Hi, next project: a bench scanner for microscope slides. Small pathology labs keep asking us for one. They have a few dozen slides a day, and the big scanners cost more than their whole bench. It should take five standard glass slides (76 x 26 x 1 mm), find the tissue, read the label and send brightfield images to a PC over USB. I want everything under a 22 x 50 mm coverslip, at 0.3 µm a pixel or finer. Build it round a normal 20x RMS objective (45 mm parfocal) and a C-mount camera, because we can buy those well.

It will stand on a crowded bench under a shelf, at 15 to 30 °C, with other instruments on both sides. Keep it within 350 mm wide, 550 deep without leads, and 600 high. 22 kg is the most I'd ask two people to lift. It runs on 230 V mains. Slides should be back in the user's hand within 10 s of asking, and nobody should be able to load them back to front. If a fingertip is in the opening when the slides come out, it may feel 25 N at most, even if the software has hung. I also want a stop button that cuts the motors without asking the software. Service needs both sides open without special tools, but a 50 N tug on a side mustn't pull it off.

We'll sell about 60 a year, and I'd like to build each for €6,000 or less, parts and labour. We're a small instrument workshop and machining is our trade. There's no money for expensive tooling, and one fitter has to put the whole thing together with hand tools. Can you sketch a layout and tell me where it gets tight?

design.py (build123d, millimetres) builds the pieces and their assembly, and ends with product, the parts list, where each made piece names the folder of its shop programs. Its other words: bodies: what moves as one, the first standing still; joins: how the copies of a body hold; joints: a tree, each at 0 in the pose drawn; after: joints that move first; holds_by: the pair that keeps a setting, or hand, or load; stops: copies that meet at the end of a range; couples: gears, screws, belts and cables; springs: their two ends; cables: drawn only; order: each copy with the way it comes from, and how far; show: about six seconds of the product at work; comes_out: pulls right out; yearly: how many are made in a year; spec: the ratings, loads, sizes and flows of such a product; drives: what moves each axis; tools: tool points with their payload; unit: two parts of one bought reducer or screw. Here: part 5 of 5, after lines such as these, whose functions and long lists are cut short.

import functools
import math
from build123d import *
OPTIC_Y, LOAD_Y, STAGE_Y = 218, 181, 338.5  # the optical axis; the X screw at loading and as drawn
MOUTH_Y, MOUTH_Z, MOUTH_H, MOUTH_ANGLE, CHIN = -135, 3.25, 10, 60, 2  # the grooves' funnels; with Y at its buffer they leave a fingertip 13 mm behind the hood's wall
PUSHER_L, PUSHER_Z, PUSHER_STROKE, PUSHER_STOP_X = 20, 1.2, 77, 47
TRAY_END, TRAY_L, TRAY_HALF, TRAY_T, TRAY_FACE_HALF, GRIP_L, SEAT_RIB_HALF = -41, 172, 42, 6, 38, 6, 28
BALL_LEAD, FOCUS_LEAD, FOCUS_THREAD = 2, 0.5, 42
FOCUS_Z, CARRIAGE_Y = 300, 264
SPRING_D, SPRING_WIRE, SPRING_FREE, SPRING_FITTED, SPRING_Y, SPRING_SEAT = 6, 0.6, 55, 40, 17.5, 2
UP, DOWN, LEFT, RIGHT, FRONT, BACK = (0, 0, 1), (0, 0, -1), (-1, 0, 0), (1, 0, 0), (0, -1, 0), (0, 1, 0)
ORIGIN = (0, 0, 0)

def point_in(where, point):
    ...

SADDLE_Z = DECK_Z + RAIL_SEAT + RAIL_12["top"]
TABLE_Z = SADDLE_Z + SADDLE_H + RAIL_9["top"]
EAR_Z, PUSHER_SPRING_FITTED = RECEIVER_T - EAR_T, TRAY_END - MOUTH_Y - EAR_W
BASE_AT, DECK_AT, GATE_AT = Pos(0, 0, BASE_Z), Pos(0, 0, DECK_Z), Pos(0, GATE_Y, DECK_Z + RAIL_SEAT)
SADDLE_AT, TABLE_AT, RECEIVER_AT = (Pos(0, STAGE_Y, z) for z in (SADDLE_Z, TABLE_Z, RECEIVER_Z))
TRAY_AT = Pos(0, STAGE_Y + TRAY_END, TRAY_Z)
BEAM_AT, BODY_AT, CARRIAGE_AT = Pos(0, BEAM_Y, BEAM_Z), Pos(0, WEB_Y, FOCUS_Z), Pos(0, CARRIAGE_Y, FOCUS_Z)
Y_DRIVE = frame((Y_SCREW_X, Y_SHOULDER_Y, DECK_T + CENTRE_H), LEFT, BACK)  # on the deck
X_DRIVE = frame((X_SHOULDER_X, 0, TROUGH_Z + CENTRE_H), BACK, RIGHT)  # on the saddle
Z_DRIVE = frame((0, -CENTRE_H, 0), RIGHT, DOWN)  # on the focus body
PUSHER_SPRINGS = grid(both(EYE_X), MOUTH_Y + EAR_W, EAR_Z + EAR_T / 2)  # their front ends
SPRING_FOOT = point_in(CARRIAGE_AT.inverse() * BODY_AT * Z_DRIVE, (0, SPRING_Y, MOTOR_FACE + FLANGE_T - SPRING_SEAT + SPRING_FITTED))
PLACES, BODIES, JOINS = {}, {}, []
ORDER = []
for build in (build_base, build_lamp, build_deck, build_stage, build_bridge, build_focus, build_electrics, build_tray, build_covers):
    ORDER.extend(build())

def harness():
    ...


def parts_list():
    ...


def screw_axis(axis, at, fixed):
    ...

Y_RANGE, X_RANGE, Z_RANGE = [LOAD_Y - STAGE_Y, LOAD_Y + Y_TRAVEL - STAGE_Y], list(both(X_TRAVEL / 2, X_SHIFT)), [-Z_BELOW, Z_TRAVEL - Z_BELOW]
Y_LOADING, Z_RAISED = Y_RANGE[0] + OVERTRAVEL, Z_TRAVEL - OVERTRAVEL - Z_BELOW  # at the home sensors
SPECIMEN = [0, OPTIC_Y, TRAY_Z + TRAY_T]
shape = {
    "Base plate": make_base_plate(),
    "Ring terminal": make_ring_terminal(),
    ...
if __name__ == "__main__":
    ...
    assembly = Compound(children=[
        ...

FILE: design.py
        *[at * shape["Side screw M6x16"] for at in PLACES["Side screw M6x16"]],  # Side screw M6x16
        *[at * shape["Stop screw M4x20"] for at in PLACES["Stop screw M4x20"]],  # Stop screw M4x20
        *[at * shape["Tapping screw 2.2x6.5"] for at in PLACES["Tapping screw 2.2x6.5"]],  # Tapping screw 2.2x6.5
        *[at * shape["Washer M3"] for at in PLACES["Washer M3"]],  # Washer M3
        *[at * shape["Washer M6"] for at in PLACES["Washer M6"]],  # Washer M6
    ])

product = {
    "name": "Five-slide microscope slide scanner",
    "yearly": 60,
    "pieces": parts_list(),
    "bodies": BODIES,
    # Every screw of the drives, the stage, the focus unit and the fan is set with removable threadlocker, which is no join here
    "joins": JOINS,

    # The gate lets the tray into the hood's slot only with X centred, and holds X there; Y therefore seeks its rear sensor first.
    # The tube's shoulder sets the objective's height. The stop screw is locked FOCUS_OVERTRAVEL below the lower sensor, and the receiver levelled so that Z = 0 is sharp.
    # The grooves carry the tray. Two offset pairs of magnets draw it to the pusher with about 5 N and its rear end down with 2 N; they let go if a finger is caught in its grip.
    # Y moves the tray out through the pusher's springs alone: 4.5 N at first, 13 N when Y is at its buffer and the tray is held 12 mm behind the slot.
    # With friction and damping that is under 30 N/cm2 on a 12 mm finger across the tray's end. The tray switch then stays open, and Y draws back.
    # PAO damping grease of 30 Pa s under the pusher's shoes keeps a tray that is pushed in and let go from being thrown out; the grease is not drawn
    "joints": [
        {"name": "Y", "type": "slide", "on": "frame", "moves": "saddle", "at": [0, STAGE_Y, SADDLE_Z], "axis": list(BACK), "range": Y_RANGE},
        {"name": "X", "type": "slide", "on": "saddle", "moves": "table", "at": [0, STAGE_Y, TABLE_Z], "axis": list(RIGHT), "range": X_RANGE},
        {"name": "Z", "type": "slide", "on": "frame", "moves": "focus", "at": [0, CARRIAGE_Y, FOCUS_Z], "axis": list(UP), "range": Z_RANGE},
        {"name": "pusher", "type": "slide", "on": "table", "moves": "pusher", "at": list(point_in(TRAY_AT, ORIGIN)), "axis": list(BACK),
         "range": [0, PUSHER_STROKE], "after": {"Y": Y_LOADING}},
        {"name": "tray", "type": "slide", "on": "pusher", "moves": "tray", "at": list(point_in(TRAY_AT, ORIGIN)), "axis": list(FRONT),
         "range": [0, TRAY_END - MOUTH_Y + 2], "comes_out": True, "after": {"Y": Y_LOADING}, "holds_by": ["Magnet-1", "Magnet-3"]},
        screw_axis("Y", DECK_AT * Y_DRIVE, "frame"), screw_axis("X", SADDLE_AT * X_DRIVE, "saddle"), screw_axis("Z", BODY_AT * Z_DRIVE, "frame"),
    ],
    "stops": [
        {"joint": "Y", "at": Y_RANGE[0], "between": ["Nut bracket-1", "Buffer-1"]},
        {"joint": "Y", "at": Y_RANGE[1], "between": ["Y ball nut-1", "Buffer-2"]},
        {"joint": "X", "at": X_RANGE[1], "between": ["X ball nut-1", "Buffer-4"]},
        {"joint": "X", "at": X_RANGE[0], "between": ["Nut bracket-2", "Buffer-3"]},
        {"joint": "Z", "at": Z_RANGE[1], "between": ["Nut bracket-3", "Buffer-5"]},
        {"joint": "Z", "at": Z_RANGE[0], "between": ["Focus carriage-1", "Stop screw M4x20-1"]},
        {"joint": "pusher", "at": 0, "between": ["Pusher-1", "Receiver-1"]},
        {"joint": "pusher", "at": PUSHER_STROKE, "between": ["Pusher-1", "Pusher stop screw M2x4-1"]},
        {"joint": "tray", "at": 0, "between": ["Tray-1", "Pusher-1"]},
    ],
    "couples": [
        {"follows": "Y screw", "drive": "Y", "ratio": -360 / BALL_LEAD, "between": ["Y ball screw-1", "Y ball nut-1"], "unit": True},
        {"follows": "X screw", "drive": "X", "ratio": -360 / BALL_LEAD, "between": ["X ball screw-1", "X ball nut-1"], "unit": True},
        {"follows": "Z screw", "drive": "Z", "ratio": 360 / FOCUS_LEAD, "between": ["Z lead screw-1", "Z lead nut-1"], "unit": True},
    ],
    # Thrust is 2 pi x torque x efficiency / lead. Rated: at full speed, with 0.09, 0.055 and 0.055 N m left; efficiency 0.9, 0.9 and 0.15. Peak: at a third of that speed.
    "drives": [
        {"joint": "Y", "by": ["Y motor stator-1", "Y motor rotor-1"], "rated": 250, "peak": 550, "speed": 50},
        {"joint": "X", "by": ["X motor stator-1", "X motor rotor-1"], "rated": 150, "peak": 350, "speed": 30},
        {"joint": "Z", "by": ["Z motor stator-1", "Z motor rotor-1"], "rated": 100, "peak": 200, "speed": 3},
    ],
    "tools": [{"on": "Receiver-1", "at": SPECIMEN, "payload_kg": 0.25}],
    "springs": [{"copy": "Focus spring-1", "from": ["focus", list(point_in(CARRIAGE_AT, SPRING_FOOT))],
                 "to": ["frame", list(point_in(CARRIAGE_AT * Pos(0, 0, SPRING_FITTED), SPRING_FOOT))]},
                *[{"copy": f"Pusher spring-{k + 1}", "from": ["table", list(point_in(RECEIVER_AT, end))],
                   "to": ["pusher", list(point_in(RECEIVER_AT * Pos(0, PUSHER_SPRING_FITTED, 0), end))]} for k, end in enumerate(PUSHER_SPRINGS)]],
    # Mains: inlet, 2 A fuse, two-pole switch, power supply; the inlet's tabs take insulated receptacles, which are not drawn
    # Earth: inlet to the rear panel's stud, and on to the supply and the base plate.
    # 24 V 4.5 A: power supply to the control board. It feeds the fan, the three LED drivers and the 5 V 1 A converter (sensors; 3.3 V for the controller).
    # 24 V drives: through a relay and a MOSFET soft start to three BIGTREETECH TMC2209 V1.2 drivers, whose current is set and whose stall is read over a serial line.
    # Stop button, by a four-core cable of its own: one pole holds the relay, the other enables the drivers. The controller compares both, and so finds a welded contact.
    # Y motor 1.2 A, X motor 0.8 A, Z motor 0.6 A: one driver and one four-core cable each.
    # Six slot sensors and the tray switch: 5 V, one three-core cable and one controller input each.
    # The X motor and the two X sensors: chain-rated cable (7.5 diameters) through the energy chain, which bends it at 9 diameters or more.
    # Lamp and label light 350 mA, backlight 300 mA: one constant-current driver and two wires each. Four panel lamps and the eject button: panel cable.
    # Cameras: 5 V from the computer through their USB sockets; the main camera's trigger and the third USB socket go to the control board.
    "cables": harness(),
    "order": ORDER,
    "show": [
        {"move": {"X": 30, "Z": 1.5}, "seconds": 1},
        {"move": {"X": -6, "Y": -8, "Z": 0}, "seconds": 1.2},
        {"move": {"X": 0, "Y": -35, "Z": 1.5}, "seconds": 0.6},
        {"move": {"Y": Y_LOADING, "Z": Z_RAISED}, "seconds": 2.5},
        {"move": {"tray": 90}, "seconds": 0.8},
        {"move": {"tray": 0}, "seconds": 0.8},
    ],
    "spec": {"grams": 19000, "volts": 230, "watts": 108, "size": [None, None, 540]},
}
